# Casting extractor arm: product brief

**What it is.** A floor-standing, six-axis industrial robot arm with a two-jaw gripper.

**Who needs it.** Die-casting foundries. Workers still pull hot castings from the die by hand. Foundries also want to hang their own, heavier tools on the same arm later.

## Work
- Payload: 180 kg at the tool flange, gripper included.
- Reach: 2,702 mm from the turning axis to the wrist centre.
- Serves the full circle round its base.
- From a level arm, the tool can point straight down. Wrist roll and tool twist: 180° each way with the gripper's hoses on.
- Speed: 100°/s on the three main axes, 150°/s on the wrist axes.
- Returns to a taught point within 0.3 mm.
- Duty: one casting every 40 s, round the clock.

## Gripper
- Takes castings of up to 20 kg by their slug, 50 to 100 mm thick.
- Keeps hold if air or power fails.

## Site
- 0 to 45 °C, die spray and dust: IP54.
- Supply: 400 V three-phase, 5 kW mean, from a separate control cabinet; air at 0.6 MPa.
- Floor space at the base, lifting points included: 1.4 m wide, 1.0 m deep. Concrete floor, M20 anchors.
- Complete mass: 1,500 kg at most. It is set down by a truck with forks 150 x 60 mm, up to 1,000 mm apart between centres.

## Must fit
- Tool flange: ISO 9409-1-125-6-M10, for tools that customers own.

## Safety
- ISO 10218-1. The three main axes are physically limited, and the arm holds itself when power fails.

## Business
- 300 a year.
- Build cost: 30,000 euros, without the cabinet.
- Processes and suppliers are open.

## Design

## What the die asks of the shoulder

The reach fixes the skeleton: 325 + 1,150 sin 76° + √(1,225² + 300²) = 2,702 mm. At that reach the payload alone loads the shoulder with 180 × 9.81 × 2.60 = 4,600 N m. With the arm's own weight I estimate 10,500 N m, still to be tested. The arm works round the clock, so holding torque must lie under a drive's rated torque, not its peak.

## Layout choices

| Question | Taken | Alternative | Why it loses |
|---|---|---|---|
| Shoulder load | Nitrogen balancer, 48 kg | Counterweight | 5,900 N m at 0.6 m needs 1,000 kg, against 1,500 kg for the whole arm |
| | | Larger drive alone | Needs nearly twice the 5,700 N m that one 5.5 kW motor gives |
| Wrist motors | Above the elbow | At the wrist | 27 kg moved 1 m out adds about 270 N m, over half the shoulder's margin, and puts encoders at the die |
| Swing stop | Sliding block | Fixed block | The same block, fixed, ends the swing 50/308 rad = 9° short of 180° |
| Large bodies | Cored iron castings | Welded plate | Many seams and fixtures; a casting brings hubs, ribs and bosses in one piece, which serves the cost aim |
| Fork pockets | At the sides, 1,210 mm overall | Front and rear | 2 × (320 + 325) = 1,290 mm, over the 1.0 m depth |

The balancer pulls 12.2 MPa × π/4 (63² − 36²) = 25.6 kN. At full reach its lever is 229 mm, so it gives 5,900 N m. The worst place in the range leaves the drive about 5,200 N m, an estimate.

## Six drives

Each joint turns on the two main bearings of a bought cycloidal reducer. One arc minute at 2.38 m is already 0.7 mm, so ordinary geared motors are out.

| Axis | Must hold, N m | Total ratio | Rated / peak, N m | Speed, °/s |
|---|---|---|---|---|
| Swing | no weight | 171 | 3,136 / 7,840 | 125 |
| Shoulder | 5,200 | 201 | 5,700 / 14,300 | 115 |
| Elbow | about 4,200 | 185 | 4,900 / 12,250 | 125 |
| Roll | about 450 | 130 | 1,000 / 2,500 | 182 |
| Bend | about 450 | 98 | 1,000 / 2,500 | 175 |
| Twist | offset load only | 81 | 620 / 1,550 | 265 |

Swing only accelerates. With an estimated 2,900 kg m² at full reach, its peak torque reaches full speed in about 0.8 s.

The lower arm is a closed box, about 250 x 215 mm low down. The shoulder's peak torque stresses it with only about 20 MPa, so stiffness sets its size. The upper arm is a 148 mm tube with a 122 mm bore. It is aluminium, because most of it hangs over 1.5 m from the shoulder; iron would weigh 2.6 times as much.

## Three shafts through one tube

The wrist motors drive three nested shafts. The outer one turns the roll reducer. The middle one turns the bend reducer through mitre gears. The inner one crosses the bend axis by mitre and transfer gears to the twist reducer. Roll and bend therefore also move the later axes, and the controller corrects for it.

The spur gears are hobbed in tempered steel and induction-hardened. Leaving the flanks unground serves the cost aim. The price is noise, most of all at the transfer gears: π × 0.108 × 3,578/60 = 20 m/s. It is still to be measured; if it is too loud, these gears must be ground.

## Keeping hold of the slug

A 63 mm cylinder at 0.5 MPa pushes the tops of both jaws apart with 1,560 N. On a 50 mm slug the tips touch at their lower ends, which leaves 1,560 × 83/242 = 535 N each. At a friction of 0.3 the two tips hold 320 N, against 196 N for a 20 kg casting. Swinging at full speed and reach with the tool pointing out, the casting is 0.7 m beyond the wrist, which adds 20 × 3.4 × 2.18² = 323 N outward. Together they make √(196² + 323²) = 378 N, so the casting could slip out. With a casting, the controller therefore keeps the main axes to the brief's 100°/s, which lowers the pull to √(196² + (20 × 3.4 × 1.75²)²) = 286 N. Shoulder and elbow turning the same way at that speed would still pull outward with 20 × (1.15 × 1.75² + 1.96 × 3.5²) = 550 N, so it also slows combined moves until they pull no harder than 286 N. The grip is then still only 320/286 = 1.1 times the pull, where a factor of 2 is usual. A 100 mm cylinder must replace this one, in a wider, taller frame with new jaw carriers: it holds 320 × (100/63)² = 806 N. A cross link makes the jaws close together. The valve shuts the jaws at rest, and a lock valve traps the air behind the piston.

## Heat, spray and moving lines

Aluminium grows away from the roll shaft's 90 mm bearing by 0.00086 mm per degree. Its 0.02 mm press fit is gone near 43 °C, so a circlip holds the bearing too. Shaft seals keep grease out of the upper arm's middle. O-rings and gaskets close the joints.

The 29 mm cable trunk rises through the hollow swing reducer, and about 0.6 m of it shares the twist. The harness then climbs outside the lower arm to motors 3 to 6 and a gasketed valve box. A 1,450 mm loop carries air and switch lines round the wrist.

## Pieces at 300 a year

This volume pays for foundry patterns and drilling jigs, but not for press tools.

| Pieces | Material | Process and what it asks |
|---|---|---|
| Base, turret, lower arm, elbow casing, wrist base and body | Ductile iron | Sand casting, then milling: draft, 3 mm stock, openings for cores |
| Upper arm, wrist covers | Aluminium A356 | Sand casting; wide washers under the arm's screws |
| Spur gears | 42CrMo4 | Turned, broached, hobbed, induction-hardened |
| Shafts | 42CrMo4; twist tube S355 with welded stubs, one of them 16MnCr5 | Turned; seats ground |
| Jaw carriers, jaws, tips | S355, C45, 42CrMo4 | Cut and milled; serrations hardened |
| Gripper plates, harness brackets, valve box | S235, S355, DC01 | Laser-cut, bent where needed |

Motors with brakes and encoders, reducers, balancer, mitre gears, bearings, seals and the air cylinder are bought.

## Building and servicing it

The base takes the swing reducer and turret, then the shoulder, balancer and elbow follow. The forearm is built on a bench round its nested shafts and goes on as a unit, as does the gripper. Harness, connector panel and fork brackets come last. The panel comes 150 mm off with its plugs in. Every axis has grease ports.

## Check against the brief

| Target | Verdict |
|---|---|
| 180 kg | Not shown at the shoulder: its 5,200 of 5,700 N m is an estimate, and 25 °C in the gas shifts the balancer's 5,900 N m by 25/293, or 500 N m. Link masses and the worst torque from 0 to 45 °C must be settled before release, and a larger motor fitted if they ask for it. Until then the (5,700 − 5,200)/1,766 = 0.28 m for the load's centre beyond the flange isn't sure. The other axes hold within their ratings, also on estimates |
| 2,702 mm reach | Met |
| Full circle | Met: ±180°, stop about 2° beyond |
| Tool straight down | Met: the heat shield meets the roll reducer near 99°, so with the gripper on, the controller must end bend at 97° each way, which isn't in the model yet; 125° without it |
| Roll and twist ±180° | Met by the joints, ±200°; not yet by the hose. It bends to 32 mm radius near the ends, where 46 mm is usual; its life is to be tested. The loop must be rerouted to keep 46 mm within ±180°, and may stand out further |
| Speeds | Met by each axis alone: 115°/s and 175°/s at the slowest, against 100 and 150; with a casting, combined moves are slower |
| 0.3 mm repeatability | To be tested; mitre play adds about 1 arc minute at twist |
| 40 s duty | To be tested; motors can't give rated torque at top speed without end, so the cycle's mean torque and the reducers' life must be worked out first |
| 50 to 100 mm slugs | Met: jaws close to 23 mm and open to 198 mm; tips are parallel only at about 75 mm |
| 20 kg casting | Not yet safe in motion; to be tested with the larger cylinder at 100°/s. The gripper holds far less than the arm carries |
| Hold without air or power | To be tested |
| 0 to 45 °C, IP54 | To be tested |
| 400 V, 5 kW mean, 0.6 MPa air | Voltage and air met: 400 V motors, grip at 0.5 MPa; mean power to be tested |
| Floor space | Met: 1,210 x 868 mm of 1,400 x 1,000 |
| M20 anchors | Met: eight 22 mm holes |
| 1,500 kg | Met: estimated at 1,200 to 1,300 kg |
| Truck forks | Met: pockets 196 x 82 mm for forks of 150 x 60, 970 mm apart of 1,000 |
| Tool flange | Met in size: six M10 on 125 mm, 80 mm pilot, 10 mm pin hole. The gripper's pin is pressed into that hole; it must move to the adapter, to leave room for the pins of customers' tools |
| ISO 10218-1 | Not met yet; the rest is to be assessed. Brakes and stops are fitted. The brakes' torque isn't specified yet: at the shoulder's motor it must exceed (5,200 + 500)/201 = 28 N m, with the gas's shift. The stops are sized for drive torque, not for a full-speed hit. Pads, studs, slider and rail must be resized for that, at swing ½ × 2,900 × 2.18² = 6,900 J, and tested; deeper buffers need room beyond the range, and at the shoulder a longer balancer stroke: the rod has only 7 mm left once the present pad is crushed |
| 300 a year | Served by patterns, jigs and laser cutting |
| 30,000 euros | Not costed; quotes are needed before release. Served by iron castings, unground gears, laser-cut brackets and bought drives |

The model below still has the old stops, balancer, cylinder, gripper frame, gripper pin, bend range and hose loop. I won't release the arm until the new ones are drawn and tested.

design.py (build123d, millimetres) builds the pieces and their assembly, and ends with product, the parts list, where each made piece names the folder of its shop programs. Part 1 of 5:

FILE: design.py
"""Six-axis industrial arm, 180 kg payload and 2,702 mm reach, with a two-jaw extractor gripper."""
import math
from bisect import bisect
from collections import defaultdict, namedtuple
from functools import cache
from itertools import accumulate

from build123d import *


# ---------------------------------------------------------------- Sizes
# Skeleton: x forward, y to the robot's left; heights count from the underside of the base
SHOULDER_X, SHOULDER_Z = 325, 650
LOWER_ARM, ELBOW_OFFSET, UPPER_ARM, FLANGE_REACH = 1150, 300, 1225, 225
POSE = {"swing": 0, "shoulder": -26, "elbow": -21, "roll": 0, "bend": 95, "twist": 0}
# Roll and twist have the limits of an arm with outside hoses; without the gripper's hose loop they turn 360 each way
RANGE = {"swing": (-180, 180), "shoulder": (-60, 76), "elbow": (-86, 90),
         "roll": (-200, 200), "bend": (-125, 125), "twist": (-200, 200)}

STOCK = 3  # machining stock on castings
CUTTER_R = 10  # what the end mill leaves in corners
LEAD = 0.8  # lead-in chamfer of bores and spigots
BEVEL, FINE_BEVEL = 1, 0.5  # on cut edges that a hand meets: the castings' rims and the floor plate; the gripper's side plates
SLIP = 0.04  # clearance of a spigot or journal, taken off the shaft
TIGHT, SNUG = 0.01, 0.02  # bearing seats: k5 on a shaft; N7 in aluminium and round a needle cup, else H7
DOWEL_L = 32  # ISO 2338
PIN_DEPTH, PIN_ROOM = {6: 10, 10: 14, 16: 18}, 1  # of a blind pin hole, by diameter; room over a diamond pin's head
DIAMOND_LAND = {6: 1, 10: 2.5, 16: 3.5}  # width of a diamond pin's two lands, as in DIN 6321 form C
PIN_PRESS = 0.02  # its shank is p6, in an H7 hole
PIN_POSITION = 0.08  # zone of a pin hole about its true place; a diamond pin takes up about as much each way
MARK_D, MARK_DEPTH = 5, 3  # zero marks: a pair lines up across each joint at its zero

# Base and forklift brackets
FOOT_X, FOOT_Y, FOOT_T, FOOT_WAIST, FOOT_R = 394, 328, 32, 14, 36
PLATE_T, DATUM_X, DATUM_W = 25, 110, 52
DRUM_D, DRUM_TOP, BASE_MOUTH = 496, 205, 266
DUCT_Y, DUCT_TOP, TOWER_X, TOWER_TOP, PANEL_X = 130, 186, -345, 335, -440
ANCHORS = [(i * x, j * y) for i in (1, -1) for j in (1, -1) for x, y in ((230, 285), (355, 185))]
FLOOR_ANCHORS = [(i * x, j * y) for i in (1, -1) for j in (1, -1) for x, y in ((165, 285), (290, 185))]  # through foot and plate
FIXTURE_D, FIXTURE_HOLES = 8, [(i * 105, j * 296) for i in (1, -1) for j in (1, -1)]
BASE_DOWEL, BASE_DOWELS = 16, [(225, 225), (-225, -225)]
LEDGE_R, LEDGE_LOW, LEDGE_SEAT, LEDGE_TOP, SWING_COVER_D, SWING_COVER_T, SWING_COVER_CIRCLE = 172, 129, 132, 155, 412, 12, 382
RAIL_X, RAIL_Z, RAIL_D, RAIL_HOLE, LUG_IN, LUG_OUT = -308, 248, 35, 35.5, 96, 126  # the sliding stop of axis 1
SLIDER_T, SLIDER_TRAVEL, BUFFER_BORE, BUFFER_D, BUFFER_T = 40, 61, 34, 60, 15
EARTH_BOSS = (-405, 82, 46)
FORK_X, FORK_Y, FORK_T, FORK_FOOT_T, FORK_EYE_T = 320, 280, 40, 25, 20
FORK_BOLTS = [(-38, 25), (38, 25)]
FORK_IN, FORK_OUT, FORK_LOW, FORK_TOP, FORK_WALL, FORK_EYE_AT = 85, 325, 112, 228, 22, 255
PANEL_T, PANEL_W, PANEL_LOW, PANEL_TOP = 4, 244, 22, 328
PANEL_BOLTS = [(y, z) for y in (-113, 113) for z in (45, 180, 305)]
POWER_AT, SIGNAL_AT, AIR_AT = [(-58, 88), (58, 88)], [(-65, 148), (0, 148)], (65, 148)
EARTH_Z, EARTH_BAR, EARTH_WAYS, EARTH_PITCH, EARTH_BOLTS = 119, (104, 10, 12), 9, 8, [(-46, 0), (46, 0)]
POWER_BOLTS, POWER_CUTOUT = [(y, z) for y in (-51.5, 51.5) for z in (-16, 16)], (82, 35)  # bulkhead housing, size 16B
SOCKET_BOLTS = [(y + u, z + v) for y, z in POWER_AT for u, v in POWER_BOLTS]
BOARD_W, BOARD_H, BOARD_T, BOARD_Z, STANDOFF = 180, 70, 1.6, 232, 10
BOARD_BOLTS = [(i * (BOARD_W / 2 - 5), j * (BOARD_H / 2 - 5)) for i in (-1, 0, 1) for j in (-1, 1)]
BATTERY, BATTERY_Z, BATTERY_PITCH, BATTERY_BOLTS, BATTERY_LUG = (52, 29, 16), 295, 56, [(0, -20.5), (0, 20.5)], 4
BATTERY_WINDOW, BATTERY_COVER_BOLTS = (168, 52), [(y, BATTERY_Z + z) for y in (-93, 93) for z in (-18, 18)]
TIE_X, TIE_Z, TIE_W, TIE_LEDGE, TIE_BOLTS = -335, 74, 90, 56, [(-30, 43), (30, 43)]  # the trunk's clamp on a ledge in the duct
TIE_T, TIE_FOOT, TIE_REACH, TIE_SADDLE = 6, 44, 72, 55

# Turret and balancer
TABLE_D, TABLE_LOW, TABLE_TOP, DOG_REACH, DOG_W = 590, 285, 352, 338, 60
SWING_MOTOR_Z, GUIDE_D, GUIDE_BORE, GUIDE_SEAT, PINION_FLOOR, GEAR_ROOM_TOP, CROWN_TOP = 376, 95, 83, 90, 296, 343, 360
SKIRT_R = 281  # inside of the table's skirt
SHOULDER_Y, ELBOW_Y, MOTOR_Y = -240, -225, -70  # output faces of reducers 2 and 3, face of their motors
CHEEK_T, WEB_T, RIM_R = 30, 18, 232
BALANCER_Y, BALANCER_D, BALANCER_REAR, BALANCER_FRONT, BALANCER_GAP = -215, 220, 175, 230, 115
TRUNNION = (-230, 640)
CRANK_R, CRANK_ANGLE = 246, -80  # balancer pin on the lower arm, from the arm's centre line
BALANCER_SHORT, BALANCER_LONG, EYE_D, EYE_BORE, EYE_W = 302, 622, 80, 62, 36
PIN_D, PIN_JOURNAL, PIN_FLANGE, PIN_FLANGE_T, PIN_CIRCLE = 45, 35, 94, 14, 70
PIN_FILLET = 1  # at the root of the journal, inside the chamfer of the bearing's inner ring
SHOULDER_STOP_R, SHOULDER_STRIKERS, ELBOW_STOP_R, ELBOW_STRIKER = 236, (-44, 58), 200, 32
PAD_D, PAD_H, OVERRUN = 70, 37, 2
STUD_D, STUD_DEPTH, STUD_PRESS, STUD_BOSS = 45, 44, 0.08, 72

# Upper arm: places along it count from the elbow axis
GEAR_CASE_X, TUBE_X, TUBE_D, TUBE_FLANGE, TUBE_SPIGOT, TUBE_CIRCLE = 280, 410, 148, 236, 130, 208
BULGE_X, BULGE_D, NECK = 850, 210, 205
TWIST_GEAR_X, BEND_GEAR_X, ROLL_GEAR_X, GEAR_W = 305, 329, 356, 16
TWIST_SHAFT_X, BEND_TUBE_X, ROLL_TUBE_X, ROLL_BEARING_X = 302, 325, 349, 398
TWIST_TUBE_D, TWIST_TUBE_BORE, STUB_D, STUB_L, SEAM_LAND, NEEDLE_PITCH = 20, 16, 17, 15, 16, 70
NOSE_X, NOSE_D = 389, 116  # the tube's rear end, which holds the circlip behind the roll tube's bearing
BULKHEAD_X, BULKHEAD_T, THROAT_D, THROAT_CORED = 929, 14, 75, 70  # the wall behind reducer 4

# Wrist: places count from the wrist centre
BARREL_R, NECK_D, BEND_Y, SNOUT_Y = 70, 104, -68, 75
DISC_D, DISC_CROWN, DISC_Y = 250, 180, -158
LOBE_R, LOBE_IN, LOBE_FLOOR, LOBE_OUT, COVER_T, GASKET_T = 76, 81, 110, 132, 12, 1
IDLER_X, CROSS_D, CROSS_FLANGE, CROSS_CIRCLE, CARTRIDGE_D, REAR_BEARING = 108, 52, 78, 66, 84, 120
CARTRIDGE_LIP, PILOT_GAP, CRANK_RECESS = 5, 2, 5
POINTER_X, POINTER_END, POINTER_W, POINTER_T, POINTER_BOLTS = 138, 212, 16, 2, [(144, 0), (156, 0)]  # zero pointer of axis 6
TOOL_D, TOOL_T, TOOL_CIRCLE, TOOL_PILOT, DOWEL_D = 160, 17, 125, 80, 10  # ISO 9409-1-125-6-M10

# Gripper: z counts from the tool flange
ADAPTER_D, ADAPTER_T, TONGUE_H, FRAME_Y, SIDE_T = 148, 20, 28, 42, 10
PIVOT, LEVER, LINK_ARM = (105, -215), (160, -105), (8, 28)
PIVOT_D, CLEVIS_D, CARRIER_T, STROKE = 16, 12, 40, 80
JAW_IN, JAW_OUT, JAW_TOP, JAW_END, JAW_T = 125, 172, -192, -475, 45
TIP_T, TIP_L, TIP_TEETH, TIP_PITCH, TIP_DEPTH = 26, 130, 6, 8, 3
TIP_LEAN, TIP_SLOPE = 18, 56  # angle and length of the serrated face: the two lie parallel on a slug of 75
STAY_D, STAYS = 20, [(-100, -52), (100, -52)]
JAW_BOLTS, TIP_BOLTS = (-240, -264), (-352, -376)
SHIELD_X, SHIELD_W, SHIELD_TOP, SHIELD_END, SHIELD_T = -228, 68, 85, -310, 3
SHIELD_BOLTS = [(-170, -110), (-170, -170)]

# Dress: harness saddles, elbow guard, junction box
SADDLE_T, SADDLE_W, CONDUIT_D, TRUNK_D, HARNESS_D, BRANCH_D, HOSE_D = 2, 30, 52, 29, 24, 31, 22
CLAMP_T, LINER_D, LINER_L, LINER_SQUEEZE = 6, 58, 76, 1
CLAMPS = [(-15, -362, 385), (-5, -344, 760)]  # middle of each clamp plate on the lower arm
CLAMP_BOLTS, CLAMP_SADDLE, CLAMP_TOPS, PLATE_WASHER = [(25, -62), (25, 62)], (-35, 20), (82, 134), (40, 40, 4)
TURRET_SADDLE, BRANCH_SADDLE, LOOP_SADDLE = (-120, -215, 372), (125, -215, 370), (40, 402)
BRACKET_BOLTS = [(-50, 485), (20, 485)]
MAST_BOLTS, MAST_SADDLE_Z = [(52, 660), (52, 700)], 760  # the trunk's bracket on axis 1
GUARD_T, GUARD_R, GUARD_X, GUARD_IN, GUARD_OUT, GUARD_Z, GUARD_H = 6, 10, 112, -148, -385, 230, 96
GUARD_BOLTS, GUARD_SADDLE_Y, GUARD_EAR, ELBOW_SADDLE = [(305, 180), (335, 180)], -215, 95, (93, 160)
BOX_X, BOX_Y, BOX_Z, BOX_L, BOX_W, BOX_H, BOX_T, HOOD_T = 265, 12, 452, 250, 170, 100, 2, 4
BOX_BOLTS = [(x, y) for x in (305, 355) for y in (-40, 40)]
RIM_T, RIM_W = 4, 16
LID_BOLTS = [(i * (BOX_L - RIM_W) / 2, j * (BOX_W - RIM_W) / 2) for i in (-1, 0, 1) for j in (-1, 0, 1) if i or j]
VALVE_BOLTS, REGULATOR_BOLTS, TERMINAL_BOLTS = [(-5, -54), (-5, -22)], [(-87, -56), (-87, -8)], [(-68, 26), (4, 26)]
TERMINAL_WAYS, TERMINAL_ROWS = (-48, -40, -32, -24, -16), (38, 30, 22, 14)  # x of each way, y of its four clamps
GLAND, GLAND_AT, VENT_AT = (20, 11.5), (60, 50), (22, 26)  # thread and bore; y and z on the rear wall
OUTLET, OUTLET_AT, OUTLET_MOUTH = (25, 19), (0, 42), 34  # the conduit's gland in the front wall
HOLDER_X, HOLDER_Y, HOLDER_T, HOLDER_H, HOLDER_BACK = 885, 112, 8, 190, 90
HOLDER_R, HOLDER_OUT, HOLDER_SPLAY = 18, 76, 20  # its shelf, on which the coupler looks outward
ANGLE_X, ANGLE_Z, ANGLE_W, ANGLE_FOOT, ANGLE_REACH, ANGLE_SADDLE, HOSE_RISE = 184, -140, 80, 44, 104, 66, 50  # the loop's end on the gripper
ANGLE_BOLTS = [(15, -26), (15, 26)]
COUPLER_D, COUPLER_L, COUPLER_FOOT, COUPLER_BOLTS = 56, 44, 10, [(-36, 0), (36, 0)]
COVER_AT, COVER_L, COVER_W, COVER_H = (262, 104, 40), 170, 110, 56
STAY_PLATE_T, STAY_PLATE_TIE = 3, (62, -92)

# Standard parts
Thread = namedtuple("Thread", "pitch clear head socket counterbore")  # ISO 4762, ISO 273 medium
METRIC = {3: Thread(0.5, 3.4, 5.5, 2.5, 6.5), 4: Thread(0.7, 4.5, 7, 3, 8), 5: Thread(0.8, 5.5, 8.5, 4, 10),
          6: Thread(1, 6.6, 10, 5, 11), 8: Thread(1.25, 9, 13, 6, 15), 10: Thread(1.5, 11, 16, 8, 18),
          12: Thread(1.75, 13.5, 18, 10, 20), 16: Thread(2, 17.5, 24, 14, 26), 20: Thread(2.5, 22, 30, 17, 33)}
PLUG_D, PLUG_PITCH, PLUG_DRILL, PLUG_L = 9.73, 0.907, 8.8, 8  # R1/8 grease port
Key = namedtuple("Key", "w h depth")  # DIN 6885, the low form on tubes; by shaft diameter
KEYS = {15: Key(5, 5, 3), 22: Key(6, 6, 3.5), 35: Key(10, 6, 3), 55: Key(10, 6, 3), 115: Key(10, 6, 3)}
Clip = namedtuple("Clip", "groove width t outer lug")  # DIN 471, the largest a spiral ring; by shaft diameter
CLIPS = {15: Clip(14.3, 1.1, 1, 19, 3.6), 35: Clip(33, 1.6, 1.5, 41, 5.6), 45: Clip(42.5, 1.85, 1.75, 52, 6.7),
         55: Clip(52, 2.15, 2, 63, 7.2), 115: Clip(111, 2.65, 2.5, 124, 0)}
BORE_RING_GROOVE, BORE_RING_WIDTH, BORE_RING_T, BORE_RING_INNER = 26.8, 1.3, 1.2, 23.4  # snap ring SB 26
BORE_CLIP_GROOVE, BORE_CLIP_WIDTH, BORE_CLIP_T, BORE_CLIP_INNER, BORE_CLIP_LUG = 93.5, 3.15, 3, 80, 8.6  # DIN 472, for a bore of 90
Bearing = namedtuple("Bearing", "d outer w")
BEARINGS = {"6803": Bearing(17, 26, 5), "6202": Bearing(15, 35, 11), "6807": Bearing(35, 47, 7), "6007": Bearing(35, 62, 14),
            "6006": Bearing(30, 55, 13), "6009": Bearing(45, 75, 16), "6010": Bearing(50, 80, 16), "6011": Bearing(55, 90, 18)}
NEEDLE = Bearing(20, 26, 10)  # drawn cup HK 2010
# Shaft seals: roll tube in the upper arm, bend tube in the roll tube and in the neck, twist shaft in the bend tube, and the bend axis
Ring = namedtuple("Ring", "d outer w")
ROLL_SEAL, BEND_SEAL, NECK_SEAL, TWIST_SEAL, LOBE_SEAL = Ring(65, 80, 8), Ring(40, 47, 4), Ring(42, 65, 8), Ring(20, 26, 4), Ring(55, 80, 8)
ROLL_TRACK, BEND_TRACK, NECK_TRACK = Ring(55, 65, 28), Ring(35, 40, 17), Ring(35, 42, 20)  # hardened inner rings under the first three
HARD_WASHER = Ring(10.5, 25, 4)  # DIN 7349

# Drives
Bolts = namedtuple("Bolts", "circle count m")
Motor = namedtuple("Motor", "name square plate pilot bolts screw shaft reach key body brake encoder cap end_screw bearing kg")
MAIN_MOTOR = Motor("Main motor", 180, 20, 114.3, Bolts(200, 4, 12), 35, 35, 65, 45, 165, 215, 265, 104, 8, "6009", 23)
WRIST_MOTOR = Motor("Wrist motor", 130, 12, 110, Bolts(145, 4, 8), 20, 22, 55, 36, 115, 155, 190, 66, 6, "6006", 9)
PILOT_H, COLLAR_H = 6, 7
Reducer = namedtuple("Reducer", "name d length flange front back case_bolts carrier pilot carrier_bolts crank dowel")
SWING = Reducer("Swing reducer", 404, 125, 464, 50, 80, Bolts(434, 16, 12), 370, 250, Bolts(305, 12, 16), 124, 10)
SHOULDER = Reducer("Shoulder reducer", 353, 135, 395, 75, 105, Bolts(374, 20, 12), 315, 180, Bolts(250, 12, 16), 52, 10)
ELBOW = Reducer("Elbow reducer", 284, 120, 325, 65, 95, Bolts(304, 16, 12), 250, 130, Bolts(190, 12, 16), 52, 10)
WRIST = Reducer("Wrist reducer", 170, 72, 210, 25, 52, Bolts(190, 12, 10), 150, 92, Bolts(114, 8, 10), 72, 6)
TWIST = Reducer("Twist reducer", 140, 62, 180, 5, 43, Bolts(162, 8, 8), 120, 60, Bolts(98, 12, 8), 30, 6)
Gear = namedtuple("Gear", "module teeth bore hub length start width")  # the teeth run from start, along the bore
CENTRE_GEAR, SWING_PINION = Gear(2.5, 91, 115, 140, 26, 4, 22), Gear(2.5, 25, 35, 50, 59, 33, 26)
ROLL_GEAR = Gear(2, 55, 55, 68, ROLL_BEARING_X - ROLL_GEAR_X, 0, GEAR_W)
BEND_GEAR, TWIST_GEAR = Gear(2, 49, 35, 50, 18, 0, GEAR_W), Gear(2, 40, 15, 26, 18, 0, GEAR_W)
ROLL_PINION, BEND_PINION, TWIST_PINION = (
    Gear(2, teeth, WRIST_MOTOR.shaft, 36, max(start + GEAR_W, 49), start, GEAR_W)
    for teeth, x in ((30, ROLL_GEAR_X), (36, BEND_GEAR_X), (40, TWIST_GEAR_X)) for start in [x - GEAR_CASE_X - COLLAR_H])
TRANSFER_GEAR = Gear(2, 54, 15, 24, 16, 3, 13)
BACKLASH, MITRE_BACKLASH = 0.05, 0.1  # taken off each gear's teeth
Mitre = namedtuple("Mitre", "module teeth face bore front back hub recess")  # front and back count from the apex
LARGE_MITRE, SMALL_MITRE = Mitre(3, 25, 14, 35, 41, 60, 56, 48), Mitre(2.5, 17, 9, 15, 17, 34, 26, 23.5)
SHIM_T = 2
SWING_MOTOR_Y = CENTRE_GEAR.module * (CENTRE_GEAR.teeth + SWING_PINION.teeth) / 2
WRIST_MOTORS = {"roll": (-68, -51), "bend": (68, -51), "twist": (0, 80)}  # y and z from the upper arm's axis

# Places that follow from the sizes above
SHOULDER_SEAT, ELBOW_SEAT = SHOULDER_Y + SHOULDER.back, ELBOW_Y + ELBOW.back
OUTER_CHEEK, EAR_Y = BALANCER_Y - BALANCER_GAP - CHEEK_T, BALANCER_Y - EYE_W / 2 - 3 - CHEEK_T
TUBE_END, ROLL_REAR = UPPER_ARM - NECK - WRIST.back, UPPER_ARM - NECK - WRIST.length
DISC_SEAT, TWIST_FACE = BEND_Y - WRIST.front, FLANGE_REACH - TOOL_T
TWIST_SEAT, MITRE_SEAT = TWIST_FACE - TWIST.back, SMALL_MITRE.back + SHIM_T
LOBE_BEARING_Y = LOBE_FLOOR - BEARINGS["6010"].w
LOBE_SEAL_Y = LOBE_BEARING_Y - 1 - LOBE_SEAL.w

# ---------------------------------------------------------------- Features that many pieces share
UP, DOWN = (Align.CENTER, Align.CENTER, Align.MIN), (Align.CENTER, Align.CENTER, Align.MAX)
CUT = Mode.SUBTRACT
WAYS = {"+X": (1, 0, 0), "-X": (-1, 0, 0), "+Y": (0, 1, 0), "-Y": (0, -1, 0), "+Z": (0, 0, 1), "-Z": (0, 0, -1)}


def facing(way, x=0, y=0, z=0, turn=0):
    """The plane through a point that looks one way; its own x is the piece's x (y, if it looks along x), turned by an angle."""
    across = Vector(WAYS["+Y" if "X" in way else "+X"]).rotate(Axis((0, 0, 0), WAYS[way]), turn)
    return Plane((x, y, z), x_dir=across, z_dir=WAYS[way])


def polar(r, degrees):
    return r * math.cos(math.radians(degrees)), r * math.sin(math.radians(degrees))


def leaning(r, degrees, x=0, z=0):
    """x and z of a point r from a joint's axis, leaning forward from upright."""
    up, forward = polar(r, degrees)
    return x + forward, z + up


def circle_of(d, count, first=None, skip=()):
    """Places on a bolt circle; they straddle the x axis unless the first one's angle is given."""
    first = 180 / count if first is None else first
    return [polar(d / 2, first + 360 * k / count) for k in range(count) if k not in skip]


def outline(points, at=Plane.XY):
    """A face with straight sides; a third number rounds that corner."""
    area = sum(a[0] * b[1] - b[0] * a[1] for a, b in zip(points, [*points[1:], points[0]]))
    face = Face(Wire.make_polygon([p[:2] for p in (points if area > 0 else points[::-1])]))
    for x, y, r in (p for p in points if len(p) > 2):
        face = face.fillet_2d(r, [face.vertices().sort_by_distance((x, y, 0))[0]])
    return at * face


def both_sides(half):
    """An outline that is symmetric about x = 0, from its right half."""
    return [*half, *((-p[0], *p[1:]) for p in half[::-1])]


def turned(profile, at=Plane.XY, mode=Mode.ADD):
    """Revolves a profile of (radius, height) about the plane's normal."""
    return revolve(at * outline(profile, Plane.XZ), Axis(at.origin, at.z_dir), mode=mode)


def drum(at, d, height, mode=Mode.ADD):
    """A cylinder that stands on the plane, or hangs under it if the height is negative."""
    with Locations(at):
        Cylinder(d / 2, abs(height), align=UP if height > 0 else DOWN, mode=mode)


def block(x0, x1, y0, y1, z0, z1, r, draft=0, mode=Mode.ADD):
    """An upright block with round corners that narrows upward by its draft."""
    lean = (z1 - z0) * math.tan(math.radians(draft))
    ends = [outline([(x0 + e, y0 + e, r), (x1 - e, y0 + e, r), (x1 - e, y1 - e, r), (x0 + e, y1 - e, r)], Plane.XY.offset(z))
            for e, z in ((0, z0), (lean, z1))]
    return loft(ends, ruled=True, mode=mode)


# Machined features. Each lies on a plane that looks toward the tool.
Seat = namedtuple("Seat", "at d rise cored fit", defaults=(0, False))  # a round face or a bore, from its floor up
Pad = namedtuple("Pad", "at w h rise", defaults=(STOCK,))  # a flat face
Rim = namedtuple("Rim", "at d side", defaults=(1,))  # the bevelled edge of a round face: its outer one, or with side -1 its inner one
Holes = namedtuple("Holes", "at spots d depth tap thread head sink ream blind", defaults=(0, 0, 0, 0, False, False))


def bore(mouth, d, depth, cored=0):
    return Seat(mouth.offset(-depth), d, depth, cored, True)


def tapped(at, spots, m, thread, depth=None):
    return Holes(at, spots, m - METRIC[m].pitch, depth or thread + math.ceil(3 * METRIC[m].pitch), m, thread)


def clearance(at, spots, m, depth, sink=0):
    return Holes(at, spots, METRIC[m].clear, depth, head=METRIC[m].counterbore if sink else 0, sink=sink)


def port(at, depth, blind=False):
    return Holes(at, [(0, 0)], PLUG_DRILL, depth, PLUG_D, min(PLUG_L + 4, depth), blind=blind)


def dowel_hole(at, spot, d, through=0):
    return Holes(at, [spot], d, through or PIN_DEPTH[d], ream=True, blind=not through)


def zero_mark(at):
    return Holes(at, [(0, 0)], MARK_D, MARK_DEPTH, blind=True)


def machine(features):
    tools = []
    for f in features:
        if isinstance(f, Pad):
            corners = both_sides([(f.w / 2, -f.h / 2, CUTTER_R), (f.w / 2, f.h / 2, CUTTER_R)])
            tools.append(extrude(outline(corners, f.at), f.rise + 1, dir=f.at.z_dir, mode=Mode.PRIVATE))
        elif isinstance(f, Rim):
            vee = [(-2 * BEVEL, BEVEL), (LEAD, -BEVEL - LEAD), (LEAD, BEVEL)]
            tools.append(turned([(f.d / 2 + f.side * out, z) for out, z in vee], f.at, Mode.PRIVATE))
        elif isinstance(f, Seat):
            r = f.d / 2
            wall = [(r, f.rise - LEAD), (r + LEAD, f.rise)] if f.fit else [(r, f.rise)]
            tools.append(turned([(0, 0), (r, 0), *wall, (0, f.rise)], f.at, Mode.PRIVATE))
        else:
            profile = [(0, 1)]
            for d, depth in ((f.head, f.sink), (f.tap, f.thread), (f.d, f.depth)):
                if d and -depth < profile[-1][1]:
                    profile += [(d / 2, profile[-1][1]), (d / 2, -depth)]
            hole = turned([*profile, (0, profile[-1][1])], mode=Mode.PRIVATE)
            tools += [f.at.location * Pos(*spot) * hole for spot in f.spots]
    if tools:
        add(tools, mode=CUT)


def stepped(start, steps, inside=False, lead=0.5):
    """Profile of a shaft or bore from its steps (diameter, where it ends), with a chamfer at both ends.
    A third number is a lead-in for a seal, at that step's end."""
    points, z = [], start
    for d, end, *ramp in steps:
        points += [(d / 2, z), *([(d / 2, end - ramp[0]), (d / 2 - ramp[0] / 2, end)] if ramp else [(d / 2, end)])]
        z = end
    (r0, z0), (r1, z1), back = points[0], points[-1], lead if inside else -lead
    return [(r0 + back, z0), (r0, z0 + lead), *points[1:-1], (r1, z1 - lead), (r1 + back, z1)]


# A lathe piece along z: profiles of (radius, z), circlips (shaft, z), key seats (shaft, middle, length), grooves in the bore (root, bore, z, width),
# O-ring grooves (spigot, middle), blind bores (diameter, mouth, floor) and fillets at shoulders (shaft, z, radius)
Round = namedtuple("Round", "outside inside clips keys recesses rings pockets fillets", defaults=[()] * 7)


def key_seat(d, middle, length):
    with BuildSketch(facing("+X", d / 2 - KEYS[d].depth, 0, middle)) as slot:
        SlotOverall(length, KEYS[d].w, rotation=90)
    extrude(slot.sketch, KEYS[d].h, mode=CUT)


def keyway_top(d):
    return d / 2 - KEYS[d].depth + KEYS[d].h + 0.2


def keyway(d, start, end):
    with Locations((keyway_top(d) / 2, 0, start)):
        Box(keyway_top(d), KEYS[d].w, end - start, align=UP, mode=CUT)


def groove(root, d, start, width):
    turned([(root / 2, start), (d / 2 + 1, start), (d / 2 + 1, start + width), (root / 2, start + width)], mode=CUT)


CORD, CORD_DEPTH, CORD_GROOVE = 2, 1.6, 2.8  # static O-ring and its groove, ISO 3601-2


def ring_groove(d, middle):
    groove(d - 2 * CORD_DEPTH, d, middle - CORD_GROOVE / 2, CORD_GROOVE)


def clip_grooves(shape):
    """Root, shaft, start and width of each circlip's groove; its play lies toward the shaft's end."""
    middle = (shape.outside[0][1] + shape.outside[-1][1]) / 2
    return [(CLIPS[d].groove, d, z - (CLIPS[d].width - CLIPS[d].t) * (z < middle), CLIPS[d].width) for d, z in shape.clips]


def pocket_wall(d, mouth, floor):
    return [(d / 2 + LEAD, mouth), (d / 2, mouth + math.copysign(LEAD, floor - mouth)), (d / 2, floor)]


def lathe_body(shape):
    inside = shape.inside or [(0, shape.outside[0][1]), (0, shape.outside[-1][1])]
    radii = {(d / 2, z): [r] for d, z, r in shape.fillets}
    turned([*((*p, *radii.get(p, ())) for p in shape.outside), *inside[::-1]])
    for sizes in clip_grooves(shape):
        groove(*sizes)
    for root, _, z, width in shape.recesses:
        drum(Plane.XY.offset(z), root, width, CUT)
    for key in shape.keys:
        key_seat(*key)
    for ring in shape.rings:
        ring_groove(*ring)
    for d, mouth, floor in shape.pockets:
        turned([(0, mouth), *pocket_wall(d, mouth, floor), (0, floor)], mode=CUT)


def gap_flank(module, teeth, backlash):
    """One side of the gap between two 20 degree involute teeth, as (radius, angle) from root to tip."""
    pitch, pressure = module * teeth / 2, math.radians(20)
    base, root = pitch * math.cos(pressure), pitch - 1.25 * module
    first, last = max(base + 0.02, pitch - 0.8 * module), pitch + 1.1 * module
    flank = [(root, 0.24 * module / root), (root + 0.1 * module, (0.38 * module + backlash / 2) / root)]
    for r in (first + (last - first) * k / 4 for k in range(5)):
        roll = math.acos(base / r)
        flank.append((r, (math.pi * module / 2 + backlash) / 2 / pitch + math.tan(roll) - roll - math.tan(pressure) + pressure))
    return [(r, math.degrees(a)) for r, a in flank]


# Sheet metal: a flat blank and its bends. A bend folds what lies left of its line, upward if the angle is positive.
Bend = namedtuple("Bend", "a b angle radius")
Sheet = namedtuple("Sheet", "flat t bends holes bevel", defaults=((), (), 0))


def k_factor(r, t):
    return 0.38 if r <= t else 0.43 if r <= 3 * t else 0.5


def allowance(angle, r, t):
    return math.radians(abs(angle)) * (r + k_factor(r, t) * t)


def deduction(t, r=None):
    """What a square bend takes off the sum of its two outside lengths; its radius is t, unless given."""
    r = r or t
    return 2 * (r + t) - allowance(90, r, t)


def folded(sheet):
    with BuildPart() as blank:
        extrude(sheet.flat, sheet.t, dir=(0, 0, 1))
        if sheet.bevel:
            chamfer(blank.faces().filter_by(Plane.XY).edges().filter_by(lambda edge: not edge.is_closed), sheet.bevel)
    solid = blank.part.solid()
    for a, b, angle, r in sheet.bends:
        line, zone = Vector(b) - Vector(a), allowance(angle, r, sheet.t)
        frame = Plane((Vector(a) + Vector(b)) / 2, x_dir=line, z_dir=(0, 0, 1))
        start = frame.origin - frame.y_dir * zone / 2
        edge = Face(Wire.make_polygon([start + line * i / 2 + (0, 0, z) for i, z in ((-1, 0), (1, 0), (1, sheet.t), (-1, sheet.t))]))
        parts = Compound(solid.cut(Solid.extrude(edge, frame.y_dir * zone)).solids()).solids()
        rest, leaf = sorted(parts, key=lambda s: s.distance_to(start))
        hinge = Axis(start + (0, 0, sheet.t + r if angle > 0 else -r), line * math.copysign(1, angle))
        leaf = leaf.translate(frame.y_dir * -zone).rotate(hinge, abs(angle))
        solid = rest.fuse(Solid.revolve(edge, abs(angle), hinge), leaf).solid()
    with BuildPart() as piece:
        add(solid)
        machine(sheet.holes)
    return piece.part


# Sculpted bodies: a loft along x through rows (x, y0, y1, z0, z1, fullness, parting height)
def section(x, y0, y1, z0, z1, n, mid, slope):
    y, half, edges = (y0 + y1) / 2, (y1 - y0) / 2, []
    for high in (z1 - mid, z0 - mid):
        lean = min(slope * abs(high), 0.6 * half)
        turns = [k * math.pi / 400 for k in range(401)]
        rise = [abs(math.sin(t)) ** (2 / n) if 0 < k < 400 else 0 for k, t in enumerate(turns)]
        across = [math.copysign(abs(math.cos(t)) ** (2 / n), math.cos(t)) for t in turns]
        fine = [Vector(x, y + (half - lean * r) * c, mid + high * r) for c, r in zip(across, rise)]
        run = [0, *accumulate((b - a).length for a, b in zip(fine, fine[1:]))]
        spots = [(bisect(run, s := run[-1] * k / 12) - 1, s) for k in range(1, 12)]
        points = [fine[0], *(fine[i] + (fine[i + 1] - fine[i]) * ((s - run[i]) / (run[i + 1] - run[i])) for i, s in spots), fine[-1]]
        ways = [Vector(0, -lean, way * high).normalized() * (run[-1] / 12) for way in (1, -1)]
        edges.append(Edge.make_spline(points, ways, parameters=list(range(13)), scale=False))
    return Wire(edges)


def hub_rows(row, radius):
    """Rows that close an end as a hub about z."""
    x, y0, y1, z0, z1, n, mid = row
    return [(x + radius * (1 - math.sqrt(1 - f * f)), y0 * f, y1 * f, mid + (z0 - mid) * g, mid + (z1 - mid) * g, n, mid)
            for f in (0.12, 0.2, 0.3, 0.4, 0.5, 0.6, 0.7, 0.8, 0.87, 0.93, 0.97, 0.99, 1) for g in [1 - 1.3 * (1 - f) ** 4]]


def even(rows):
    """Rows at even steps, on curves that pass through the given ones and never overshoot them."""
    steps = [math.hypot(b[0] - a[0], max(abs(v - u) for u, v in zip(a[1:5], b[1:5]))) for a, b in zip(rows, rows[1:])]
    rates = [[(v - u) / h for u, v in zip(a, b)] for a, b, h in zip(rows, rows[1:], steps)]
    slopes = [rates[0], *([2 * p * q / (p + q) if p * q > 0 else 0 for p, q in zip(a, b)] for a, b in zip(rates, rates[1:])), rates[-1]]
    out, count = [], min(max(round(sum(steps) / 35), 10), 44)
    for i in range(count):
        s, k = i * sum(steps) / (count - 1), 0
        while k < len(steps) - 1 and s > steps[k]:
            s, k = s - steps[k], k + 1
        t, h = s / steps[k], steps[k]
        out.append([(1 + 2 * t) * (1 - t) ** 2 * a + t * (1 - t) ** 2 * h * p + t * t * (3 - 2 * t) * b + t * t * (t - 1) * h * q
                    for a, b, p, q in zip(rows[k], rows[k + 1], slopes[k], slopes[k + 1])])
    return out


def sculpted(rows, at=Plane.XY, draft=2):
    rows = even(rows)
    near = [(rows[max(k - 1, 0)], rows[min(k + 1, len(rows) - 1)]) for k in range(len(rows))]
    steep = [min(math.hypot(1, max(abs(b[1] - a[1]), abs(b[2] - a[2])) / (b[0] - a[0])), 4) for a, b in near]
    return Solid.make_loft([at * section(*r, math.tan(math.radians(draft)) * s) for r, s in zip(rows, steep)])


UPRIGHT = Plane((0, 0, 0), x_dir=(0, 0, 1), z_dir=(0, 1, 0))  # rows (z, x0, x1, y0, y1)


# ---------------------------------------------------------------- Castings: the blank, then what is machined
# Reducer seats are gauged, and trimmed to H7 by the cutter's offset.
def case_spots(reducer):
    return circle_of(*reducer.case_bolts[:2])


def carrier_spots(reducer):
    """One screw is left out where the swing pinion passes, and one under the lower arm's rib."""
    first, skip = {SWING: (-90, (0,)), SHOULDER: (-68, (0,))}.get(reducer, (None, ()))
    return circle_of(*reducer.carrier_bolts[:2], first, skip)


def case_dowel(reducer):
    return reducer.case_bolts.circle / 2, 0


def carrier_dowel(reducer):
    """It stands midway between two screws"""
    return polar(reducer.carrier_bolts.circle / 2, {SWING: 15, SHOULDER: 7}.get(reducer, 0))


def flipped(spots):
    """The same places, seen from the other side."""
    return [(x, -y) for x, y in spots]


def saddle_spots(d, x=0, y=0, across=0):
    u, v = polar(d / 2 + 15, across)
    return [(x - u, y - v), (x + u, y + v)]


def motor_seat(at, motor, cored):
    thread = motor.screw - motor.plate + math.ceil(1.5 * METRIC[motor.bolts.m].pitch)
    return [bore(at, motor.pilot, PILOT_H + 2, cored), tapped(at, circle_of(*motor.bolts[:2]), motor.bolts.m, thread)]


def stud_seat(at):
    return [Seat(at, STUD_BOSS + 4, STOCK + 1), bore(at, STUD_D, STUD_DEPTH)]


def stud_core(at):
    """The stud's bore is cored, so that its boss freezes with the wall"""
    r = STUD_D / 2 - STOCK
    turned([(0, STOCK), (r, STOCK), (r - 1.5, STOCK - STUD_DEPTH, 6), (0, STOCK - STUD_DEPTH)], at, CUT)


def pin_seat(at):
    return [Seat(at, PIN_FLANGE + 6, STOCK + 1), bore(at, PIN_D, CHEEK_T + 1), tapped(at, circle_of(PIN_CIRCLE, 4), 8, 17)]


def foot_outline(inset=0, z=0):
    x, y, r = FOOT_X - inset, FOOT_Y - inset, FOOT_R - inset
    quarter = [(x - FOOT_WAIST, 70), (x, 140), (x, y, r), (190, y), (120, y - FOOT_WAIST)]
    return outline(both_sides([*((p[0], -p[1], *p[2:]) for p in quarter[::-1]), *quarter]), Plane.XY.offset(z))


FORKS = [Pos(i * FORK_X, j * FORK_Y, FOOT_T) * Rot(0, 0, 90 + 90 * j) for i in (1, -1) for j in (-1, 1)]
FORK_SPOTS = [tuple((fork * Pos(*p)).position)[:2] for fork in FORKS for p in FORK_BOLTS]
PANEL_FACE = facing("-X", PANEL_X, turn=180)


def base_skin():
    with BuildPart() as skin:
        loft([foot_outline(0, -STOCK), foot_outline(1.5, FOOT_T - 6)], ruled=True)
        r = DRUM_D / 2
        turned([(0, 20), (r + 42, 20), (r + 39, 42, 6), (r, 46, 14), (r - 8, DRUM_TOP + STOCK), (0, DRUM_TOP + STOCK)])
        block(PANEL_X - 24, -200, -DUCT_Y - 6, DUCT_Y + 6, -STOCK, DUCT_TOP, 12, 1.5)
        block(PANEL_X - 22, TOWER_X + 8, -DUCT_Y - 3, DUCT_Y + 3, 20, TOWER_TOP, 12, 1.5)
        split(bisect_by=facing("+X", PANEL_X - STOCK), keep=Keep.TOP)
        for x, y, _ in (fork.position for fork in FORKS):
            block(x - 58, x + 58, y - 42 - 8 * (y > 0), y + 42 + 8 * (y < 0), 20, FOOT_T + STOCK, 16, 3)
        with Locations(*((x, y, 20) for x, y in ANCHORS + FLOOR_ANCHORS)):
            Cone(24, 23, FOOT_T + STOCK - 20, align=UP)
        for side in (1, -1):
            block(TOWER_X - 8, RAIL_X + 34, *sorted((side * (LUG_IN - 1.3), side * (LUG_OUT + 1))), DUCT_TOP - 16, RAIL_Z + 31, 6, 1.5)
        for x in (-DATUM_X, DATUM_X):  # two locating pads on the foot's right edge
            block(x - DATUM_W / 2, x + DATUM_W / 2, -FOOT_Y, 24 - FOOT_Y, -STOCK, FOOT_T - 10, 5, 2)
    return skin.part


def base_room():
    with BuildPart() as room:
        # Cable duct and tower, with the boss of the earth screw and the ledge of the tie bar
        side = [(PANEL_X - 20, 26), (-300, 26), (-270, 10), (-150, 10), (-150, DUCT_TOP - 26), (TOWER_X - 14, DUCT_TOP - 14, 24),
                (TOWER_X - 14, TOWER_TOP - 14, 8), (PANEL_X - 20, TOWER_TOP - 14)]
        extrude(outline(side, Plane.XZ), DUCT_Y - 26, both=True)
        x, y, z = EARTH_BOSS
        block(x - STOCK, x + 22, y - 12, DUCT_Y, 20, z + 12, 4, mode=CUT)
        block(TIE_X - STOCK, TIE_X + 24, -TIE_W / 2, TIE_W / 2, 20, TIE_LEDGE, 3, mode=CUT)
        # The drum's ledge carries the cover that closes the grease chamber of axis 1
        drum(Plane.XY.offset(LEDGE_LOW), DRUM_D - 16, DRUM_TOP, CUT)
        r = SWING.d / 2 - STOCK
        turned([(0, -STOCK), (BASE_MOUTH, -STOCK), (BASE_MOUTH - 3, 22, 8), (231, 30, 14), (228, LEDGE_LOW), (LEDGE_R, LEDGE_LOW),
                (LEDGE_R, LEDGE_TOP), (r, LEDGE_TOP), (r, DRUM_TOP + STOCK), (0, DRUM_TOP + STOCK)])
    return room.part


SWING_COVER_FACE, SWING_COVER_BOLTS = facing("-Z", z=LEDGE_SEAT), circle_of(SWING_COVER_CIRCLE, 12)
DRAIN_PORT, EARTH_FACE = port(facing("+Y", 0, 243, (LEDGE_SEAT + LEDGE_TOP) / 2), 72), facing("-X", *EARTH_BOSS)
TIE_FACE = facing("-X", TIE_X, turn=180)
BASE_CUTS = [
    Pad(facing("-Z", -25), 2 * FOOT_X + 56, 2 * FOOT_Y + 4),
    Holes(facing("-Z"), FIXTURE_HOLES, FIXTURE_D, FOOT_T - 6),
    *(dowel_hole(facing("-Z"), spot, BASE_DOWEL) for spot in flipped(BASE_DOWELS)),
    bore(facing("-Z", z=LEDGE_LOW), SWING_COVER_D, LEDGE_SEAT - LEDGE_LOW, 2 * LEDGE_R - 4),
    tapped(SWING_COVER_FACE, SWING_COVER_BOLTS, 6, 14),
    Seat(facing("+Z", z=DRUM_TOP), DRUM_D - 6, STOCK + 1, SWING.d - 10),
    Rim(facing("+Z", z=DRUM_TOP), DRUM_D - 16),
    bore(facing("+Z", z=DRUM_TOP), SWING.d, 48, SWING.d - 10),
    tapped(facing("+Z", z=DRUM_TOP), case_spots(SWING), 12, 23),
    dowel_hole(facing("+Z", z=DRUM_TOP), case_dowel(SWING), SWING.dowel),
    *(Pad(facing("+Z", *fork.position), 120, 104) for fork in FORKS),
    *(Seat(facing("+Z", x, y, FOOT_T), 50, STOCK + 1) for x, y in ANCHORS + FLOOR_ANCHORS),
    clearance(facing("+Z", z=FOOT_T), ANCHORS + FLOOR_ANCHORS, 20, FOOT_T),
    tapped(facing("+Z", z=FOOT_T), FORK_SPOTS, 16, FOOT_T, FOOT_T),
    Pad(facing("-X", PANEL_X, 0, TOWER_TOP / 2), 2 * DUCT_Y + 24, TOWER_TOP + 20),
    tapped(PANEL_FACE, PANEL_BOLTS, 6, 12),
    Seat(EARTH_FACE, 34, STOCK + 1),
    tapped(EARTH_FACE, [(0, 0)], 6, 13),
    Pad(facing("-X", TIE_X, 0, TIE_Z - TIE_FOOT / 2), TIE_W + 2 * CUTTER_R, TIE_FOOT + 4),
    tapped(TIE_FACE, TIE_BOLTS, 8, 16),
    Holes(PANEL_FACE, [(y, z) for y, z in SOCKET_BOLTS if abs(y) > POWER_AT[1][0]], 5, 4, blind=True)]  # room for the tips of the sockets' screws
BASE_HOLES = [DRAIN_PORT, zero_mark(facing("+Z", TOWER_X - 8, 0, TOWER_TOP)),
              *(Holes(facing(way, RAIL_X, side * LUG_OUT, RAIL_Z), [(0, 0)], RAIL_HOLE, LUG_OUT - LUG_IN) for way, side in (("+Y", 1), ("-Y", -1)))]


def make_base():
    with BuildPart() as base:
        add(base_skin())
        add(base_room(), mode=CUT)
        machine(BASE_CUTS + BASE_HOLES)
    return base.part


def stop_angle(limit, striker, r):
    """Where a pad stands, so that the striker meets it just past the end of the range."""
    return limit + striker + math.copysign(OVERRUN + math.degrees(math.asin(PAD_D / 2 / r)), striker)


SHOULDER_PADS = [leaning(SHOULDER_STOP_R, stop_angle(limit, striker, SHOULDER_STOP_R), SHOULDER_X, SHOULDER_Z)
                 for limit, striker in zip(RANGE["shoulder"], SHOULDER_STRIKERS)]
ELBOW_PADS = [leaning(ELBOW_STOP_R, 180 + stop_angle(limit, math.copysign(ELBOW_STRIKER, limit), ELBOW_STOP_R))
              for limit in RANGE["elbow"]]
PEDESTAL = [(322, 60, 282, -132, 44, 3.5, -50), (380, 63, 292, -130, 40, 3.5, -50), (425, 67, 325, -128, 30, 3.5, -50),
            (480, 74, 385, -126, 16, 3.5, -50), (560, 92, 410, -122, 4, 3.5, -50), (690, 150, 410, -112, -20, 3.5, -50)]
PEDESTAL_ROOM = [(356, 80, 266, -113, 24, 3.5, -50), (400, 82, 280, -111, 18, 3.5, -50), (450, 88, 320, -109, 6, 3.5, -50),
                 (560, 110, 330, -104, -14, 3.5, -50)]
SHOULDER_AXIS = facing("+Y", SHOULDER_X, 0, SHOULDER_Z)

@cache
def turret_blank():
    low, seat, motor = TABLE_LOW - STOCK, SHOULDER_SEAT - STOCK, MOTOR_Y + STOCK
    tx, tz = TRUNNION
    with BuildPart() as room:
        add(sculpted(PEDESTAL_ROOM, UPRIGHT))
        turned([(0, -200), (208, -200), (208, -106), (192, -100), (180, -60), (180, 100), (0, 100)], SHOULDER_AXIS, CUT)
        with BuildSketch(facing("-Y", 200, 70, 388)):
            SlotOverall(90, 52)
        extrude(amount=220)
    with BuildPart() as turret:
        # Table, with its dog and the bosses of motor 1 and two saddles
        r = TABLE_D / 2
        turned([(0, low), (r, low), (r - 2, 338, 10), (225, TABLE_TOP, 40), (148, TABLE_TOP), (134, CROWN_TOP), (0, CROWN_TOP)])
        block(260, DOG_REACH, -DOG_W / 2, DOG_W / 2, TABLE_LOW + 2, 326, 10, 1.5)
        block(-96, 96, SWING_MOTOR_Y - 94, SWING_MOTOR_Y + 96, 330, SWING_MOTOR_Z + STOCK, 20, 2)
        x, y, z = TURRET_SADDLE
        block(x - 50, x + 52, y - 18, y + 20, 330, z + STOCK, 14, 2)
        x, y, z = BRANCH_SADDLE
        block(x - 18, x + 18, y - 42, y + 42, 330, z + STOCK, 14, 2)
        # Pedestal, rear wall and shoulder hub
        add(sculpted(PEDESTAL, UPRIGHT))
        wall = [(-262, 330), (150, 330), (260, 840), (60, 735, 200), (tx - 58, tz + 58, 55), (tx - 62, tz - 70, 80)]
        extrude(outline(wall, facing("-Y", y=MOTOR_Y - 2)), WEB_T)
        window = [(-150, 375, 30), (-12, 375, 30), (-12, 488, 40), (-150, 470, 50)]
        extrude(outline(window, facing("-Y", y=MOTOR_Y)), CHEEK_T + 2, mode=CUT)
        turned([(0, seat), (204, seat), (207, -94, 4), (RIM_R, -92, 5), (RIM_R, -68, 5), (184, -64, 12),
                (177, 22, 6), (0, 22)], SHOULDER_AXIS)
        block(SHOULDER_X + 20, SHOULDER_X + 80, -98, -62, SHOULDER_Z + 195, SHOULDER_Z + 258, 8)
        for x, z in SHOULDER_PADS:
            drum(facing("+Y", x, seat, z, turn=90), STUD_BOSS, 62)
        lug = [(*leaning(r, a, SHOULDER_X, SHOULDER_Z), 6) for r, a in ((195, 104), (244, 110), (268, 143), (195, 158))]
        extrude(outline(lug, facing("-Y", y=seat + 56)), 46)
        # Outer cheek of the balancer, on its shelf
        shelf = [(OUTER_CHEEK + 4, 348), (-332, 348), (-328, 322, 8), (-215, 322), (-215, 374, 6), (-296, 374, 20), (OUTER_CHEEK + 4, 434)]
        extrude(outline(shelf, Plane.YZ.offset(-40)), 102)
        cheek = [(-42, 347), (64, 347), (64, 450, 60), (30, 600, 40), (tx - 45, tz + 70, 58), (tx - 84, tz - 70, 70), (-110, 450, 60), (-42, 430)]
        extrude(outline(cheek, facing("-Y", y=OUTER_CHEEK + 2)), -WEB_T - 2)
        rib = [(tx + 30, tz - 28), (-60, tz - 50, 6), (-54, tz - 6, 6), (tx + 30, tz + 20)]
        extrude(outline(rib, facing("-Y", y=OUTER_CHEEK + 10)), 12)
        drum(facing("+Y", tx, OUTER_CHEEK - STOCK, tz), PIN_FLANGE + 4, CHEEK_T + STOCK)
        drum(facing("-Y", tx, motor, tz), PIN_FLANGE + 4, CHEEK_T + STOCK)
        for x, z in BRACKET_BOLTS:
            drum(facing("+Y", x, OUTER_CHEEK - STOCK, z), 30, 10)
        for x, z in MAST_BOLTS:
            drum(facing("-Y", x, motor, z), 30, 10)
        # Hollows
        add(room.part, mode=CUT)
        turned([(0, motor), (156, motor, 12), (164, 60), (0, 60)], SHOULDER_AXIS, CUT)
        drum(SHOULDER_AXIS.offset(MOTOR_Y - CHEEK_T + 1), SHOULDER.d - 2 * STOCK, -60, CUT)
        drum(SHOULDER_AXIS, 90, -120, CUT)
        for x, z in SHOULDER_PADS:
            stud_core(facing("-Y", x, SHOULDER_SEAT, z))
        turned([(120, -100), (124, -82, 6), (166, -82, 6), (170, -100)], SHOULDER_AXIS, CUT)
        turned([(186, low), (190, 336, 10), (SKIRT_R - 4, 326, 10), (SKIRT_R, low)], mode=CUT)
        # Gear room of axis 1; the pinion's pocket ends above the pilot bore and its O-ring
        drum(facing("+Z", 0, SWING_MOTOR_Y, TABLE_LOW + 1), 102, 55)
        turned([(0, low), (122, low), (120, GEAR_ROOM_TOP), (GUIDE_SEAT / 2 - STOCK, GEAR_ROOM_TOP),
                (GUIDE_SEAT / 2 - STOCK - 1, CROWN_TOP + 1), (0, CROWN_TOP + 1)], mode=CUT)
        turned([(0, PINION_FLOOR), (37.5, PINION_FLOOR, 6), (39, SWING_MOTOR_Z + 10), (0, SWING_MOTOR_Z + 10)], facing("+Z", 0, SWING_MOTOR_Y), CUT)
    return turret.part


SWING_MOTOR_FACE = facing("+Z", 0, SWING_MOTOR_Y, SWING_MOTOR_Z)
SHOULDER_MOTOR_FACE = facing("+Y", SHOULDER_X, MOTOR_Y, SHOULDER_Z, turn=90)
SHOULDER_FACE = facing("-Y", SHOULDER_X, SHOULDER_SEAT, SHOULDER_Z)
TRUNNION_FACES = [facing(way, TRUNNION[0], y, TRUNNION[1]) for way, y in (("-Y", OUTER_CHEEK), ("+Y", MOTOR_Y))]
TURRET_PORTS = [port(facing("+Z", -95, y, CROWN_TOP), 20) for y in (-25, 25)]
TURRET_PORTS.append(port(facing("+Y", SHOULDER_X, MOTOR_Y, SHOULDER_Z + 106), CHEEK_T))
TURRET_CUTS = [
    Seat(facing("-Z", z=TABLE_LOW), 380, STOCK + 1, 236),
    Seat(facing("-Z", z=TABLE_LOW), TABLE_D + 6, STOCK + 1, 556),
    Rim(facing("-Z", z=TABLE_LOW), TABLE_D),
    Rim(facing("-Z", z=TABLE_LOW), 2 * SKIRT_R, -1),
    bore(facing("-Z", z=TABLE_LOW), SWING.pilot, PILOT_H + 2, 236),
    bore(facing("-Z", z=GEAR_ROOM_TOP), GUIDE_SEAT, 19, GUIDE_SEAT - 10),
    tapped(facing("-Z", z=TABLE_LOW), carrier_spots(SWING), 16, 30),
    dowel_hole(facing("-Z", z=TABLE_LOW), carrier_dowel(SWING), SWING.dowel),
    Pad(SWING_MOTOR_FACE, 194, 194),
    *motor_seat(SWING_MOTOR_FACE, MAIN_MOTOR, 70),
    Pad(facing("+Z", *TURRET_SADDLE), 106, 42),
    tapped(facing("+Z", *TURRET_SADDLE), saddle_spots(TRUNK_D), 6, 12),
    Pad(facing("+Z", *BRANCH_SADDLE), 40, 88),
    tapped(facing("+Z", *BRANCH_SADDLE), saddle_spots(BRANCH_D, across=90), 6, 12),
    Seat(SHOULDER_FACE, 420, STOCK + 1, SHOULDER.d - 10),
    bore(SHOULDER_FACE, SHOULDER.d, 32, SHOULDER.d - 10),
    tapped(SHOULDER_FACE, case_spots(SHOULDER), 12, 23),
    dowel_hole(SHOULDER_FACE, case_dowel(SHOULDER), SHOULDER.dowel),
    *(cut for x, z in SHOULDER_PADS for cut in stud_seat(facing("-Y", x, SHOULDER_SEAT, z))),
    Holes(SHOULDER_AXIS.offset(-64), [polar(220, a) for a in range(-60, 13, 12)], 12, 30),
    Seat(SHOULDER_MOTOR_FACE, 250, STOCK + 1, 86),
    *motor_seat(SHOULDER_MOTOR_FACE, MAIN_MOTOR, 86),
    *(cut for face in TRUNNION_FACES for cut in pin_seat(face)),
    *(Seat(facing("-Y", x, OUTER_CHEEK, z), 34, STOCK + 1) for x, z in BRACKET_BOLTS),
    tapped(facing("-Y", y=OUTER_CHEEK), BRACKET_BOLTS, 8, 17),
    *(Seat(facing("+Y", x, MOTOR_Y, z), 34, STOCK + 1) for x, z in MAST_BOLTS),
    tapped(facing("+Y", y=MOTOR_Y), flipped(MAST_BOLTS), 8, 12),
    *TURRET_PORTS]
SHOULDER_MARK = (50, 244)  # a pin through the turret's lug finds the mark on the lower arm
TURRET_MARKS = [zero_mark(facing("-X", 1.5 - TABLE_D / 2, 0, 322)),
                Holes(facing("+Y", SHOULDER_X, -62, SHOULDER_Z), flipped([SHOULDER_MARK]), MARK_D, 36)]


def make_turret():
    with BuildPart() as turret:
        add(turret_blank())
        machine(TURRET_CUTS + TURRET_MARKS)
    return turret.part


ARM_PARTING, SHOULDER_HUB, ELBOW_HUB, ARM_WALL = -250, 200, 154, 11
ARM_ROWS = [(z, x0, x1, y0, y1, n, ARM_PARTING) for z, x0, x1, y0, y1, n in (
    (-SHOULDER_HUB, -SHOULDER_HUB, SHOULDER_HUB, -358, -142, 5), (60, -191, 197, -358, -142, 5), (130, -152, 188, -358, -142, 5),
    (200, -116, 174, -358, -142, 5), (300, -96, 154, -357, -142, 4.5), (500, -96, 126, -350, -143, 4.5),
    (700, -102, 104, -338, -146, 4.5), (900, -108, 92, -322, -150, 4.5), (1000, -120, 104, -308, -154, 4.5),
    (1085, -144, 140, -296, -160, 5), (LOWER_ARM + ELBOW_HUB, -ELBOW_HUB, ELBOW_HUB, -290, -164, 5))]
ARM_WINDOWS = [(-15, 385), (0, 575), (-5, 760)]
ARM_LUG, ARM_EYE = (-100, 575), (-10, 925)  # the boss on the rear edge, the round hole under the elbow hub
ARM_HATCH, ARM_DRAIN = facing("+Y", 0, -145, 800), facing("-Y", -66, -356, 181)
CRANK = leaning(CRANK_R, CRANK_ANGLE)
SHOULDER_FLOOR, ELBOW_FLOOR, BOSS_Y, ELBOW_BOSS_Y, BOSS_WALL = -278, -266, -366, -288, 14


@cache
def lower_arm_skin():
    rows = [*hub_rows(ARM_ROWS[0], SHOULDER_HUB), *ARM_ROWS[1:-1], *hub_rows(ARM_ROWS[-1], -ELBOW_HUB)[::-1]]
    shoulder, elbow, mid = facing("+Y"), facing("+Y", z=LOWER_ARM), ARM_PARTING
    with BuildPart() as arm:
        add(sculpted(rows, UPRIGHT))
        # The shoulder hub slopes away outside, round a deep recess with a boss and two ribs
        slope = [(-282, -230), (-296, -40, 300), (-372, 200), (-420, 200), (-420, -230)]
        extrude(outline(slope, Plane.YZ), 260, both=True, mode=CUT)
        turned([(0, SHOULDER_FLOOR), (160, SHOULDER_FLOOR, 12), (170, -380), (0, -380)], shoulder, CUT)
        turned([(0, -270), (56, -270), (50, BOSS_Y, 6), (0, BOSS_Y)], shoulder)
        rib = Rot(0, 22, 0) * outline([(-22, -270), (22, -270), (18, -350, 6), (-18, -350, 6)])
        extrude(rib, 185, dir=(Rot(0, 22, 0) * Pos(0, 0, 1)).position)
        rib = Rot(0, -83, 0) * outline([(-13, -270), (13, -270), (11, -298, 5), (-11, -298, 5)])
        extrude(rib, 172, dir=(Rot(0, -83, 0) * Pos(0, 0, 1)).position)
        turned([(44, -320), (49, ELBOW_FLOOR, 4), (120, ELBOW_FLOOR, 8), (128, -320)], elbow, CUT)
        drum(elbow.offset(ELBOW_BOSS_Y), 110, -30, CUT)
        # Inside, the hubs clear the reducers
        turned([(0, SHOULDER_Y + STOCK), (180, SHOULDER_Y + STOCK, 3), (182, -182), (210, -182, 6), (214, -120), (0, -120)], shoulder, CUT)
        turned([(0, ELBOW_Y + STOCK), (172, ELBOW_Y + STOCK, 16), (180, -120), (0, -120)], elbow, CUT)
        # Ear for the balancer, strikers for the stop pads, pads for the clamp plates and the hatch
        ear = [[(r * math.cos(a) - w * math.sin(a), r * math.sin(a) + w * math.cos(a), 46)
                for r, w in ((130, -85 + e), (CRANK_R + 52 - e, -50 + e), (CRANK_R + 52 - e, 50 - e), (130, 85 - e))]
               for e in (1, 0, 1) for a in [math.radians(90 - CRANK_ANGLE)]]
        loft([outline(o, facing("-Y", y=y)) for o, y in zip(ear, (EAR_Y + CHEEK_T, mid, EAR_Y + 1))], ruled=True)
        turned([(0, mid), (49, mid), (48, EAR_Y - STOCK), (0, EAR_Y - STOCK)], facing("+Y", CRANK[0], 0, CRANK[1]))
        strikers = [[leaning(SHOULDER_STOP_R, a - math.copysign(back, a)) for back in (4.6, 20)] for a in SHOULDER_STRIKERS]
        strikers += [[leaning(ELBOW_STOP_R, 180 + s * (ELBOW_STRIKER - back), 0, LOWER_ARM) for back in (5.5, 19)] for s in (-1, 1)]
        for nose, root in strikers:
            for y, w in ((mid - 24, 30), (mid, 44), (-144, 36)):
                with BuildSketch(facing("-Y", y=y)):
                    SlotCenterPoint((Vector(nose) + Vector(root)) / 2, nose, w)
            loft(ruled=True)
        for x, y, z in CLAMPS:
            loft([outline([(x + i * w, z + j * h, 20) for i, j in ((-1, -1), (1, -1), (1, 1), (-1, 1))], facing("-Y", y=level))
                  for w, h, level in ((54, 86, -315), (48, 80, y - STOCK))], ruled=True)
        turned([(0, -30), (62, -30), (58, STOCK), (0, STOCK)], ARM_HATCH)
        turned([(0, -30), (17, -30, 4), (19, 0), (17, 30, 4), (0, 30)], facing("+Y", ARM_LUG[0], mid, ARM_LUG[1]))
    return arm.part


def arm_window(x, z, y0, y1):
    """An oval opening in the outer wall, through which the core is held."""
    with BuildPart() as window:
        for y, w in ((y0, 56), (y1, 56 - abs(y1 - y0) * 0.07)):
            with BuildSketch(facing("-Y", x, y, z)):
                SlotCenterToCenter(44, w, rotation=90)
        loft(ruled=True)
    return window.part


def boss_rooms(mode=Mode.ADD):
    """Both hub bosses are hollow toward the reducer; their cores stand 50 out."""
    for z, r, boss, seat in ((0, 38, BOSS_Y, SHOULDER_Y), (LOWER_ARM, 34, ELBOW_BOSS_Y, ELBOW_Y)):
        turned([(0, boss + BOSS_WALL), (r - 2, boss + BOSS_WALL, 8), (r + 4, seat), (r + 2, seat + 50), (0, seat + 50)], facing("+Y", z=z), mode)


def hatch_opening():
    turned([(0, -50), (36, -50), (33, 45), (0, 45)], ARM_HATCH)


@cache
def lower_arm_room():
    w = ARM_WALL
    with BuildPart() as room:
        add(sculpted([(z, x0 + w + 2, x1 - w - 1, y0 + w, y1 - w, n, mid) for z, x0, x1, y0, y1, n, mid in ARM_ROWS[2:-1]], UPRIGHT))
        turned([(0, -400), (186, -400), (186, -270), (200, -240), (226, -196), (230, -120), (0, -120)], facing("+Y"), CUT)
        turned([(0, -400), (142, -400), (142, -262), (190, -232), (196, -120), (0, -120)], facing("+Y", z=LOWER_ARM), CUT)
        for x, z in ARM_WINDOWS:
            add(arm_window(x, z, -300, -410))
        hatch_opening()
    return room.part


EAR_FACE = facing("-Y", CRANK[0], EAR_Y, CRANK[1])
HATCH_BOLTS = circle_of(94, 4)
ARM_PORTS = [port(facing("-Y", y=BOSS_Y), BOSS_WALL), port(facing("-Y", 0, ELBOW_BOSS_Y, LOWER_ARM), BOSS_WALL)]
ARM_HUBS = [(SHOULDER, facing("+Y", y=SHOULDER_Y), facing("-Y", y=SHOULDER_FLOOR), 12),
            (ELBOW, facing("+Y", 0, ELBOW_Y, LOWER_ARM), facing("-Y", 0, ELBOW_FLOOR, LOWER_ARM), 15)]
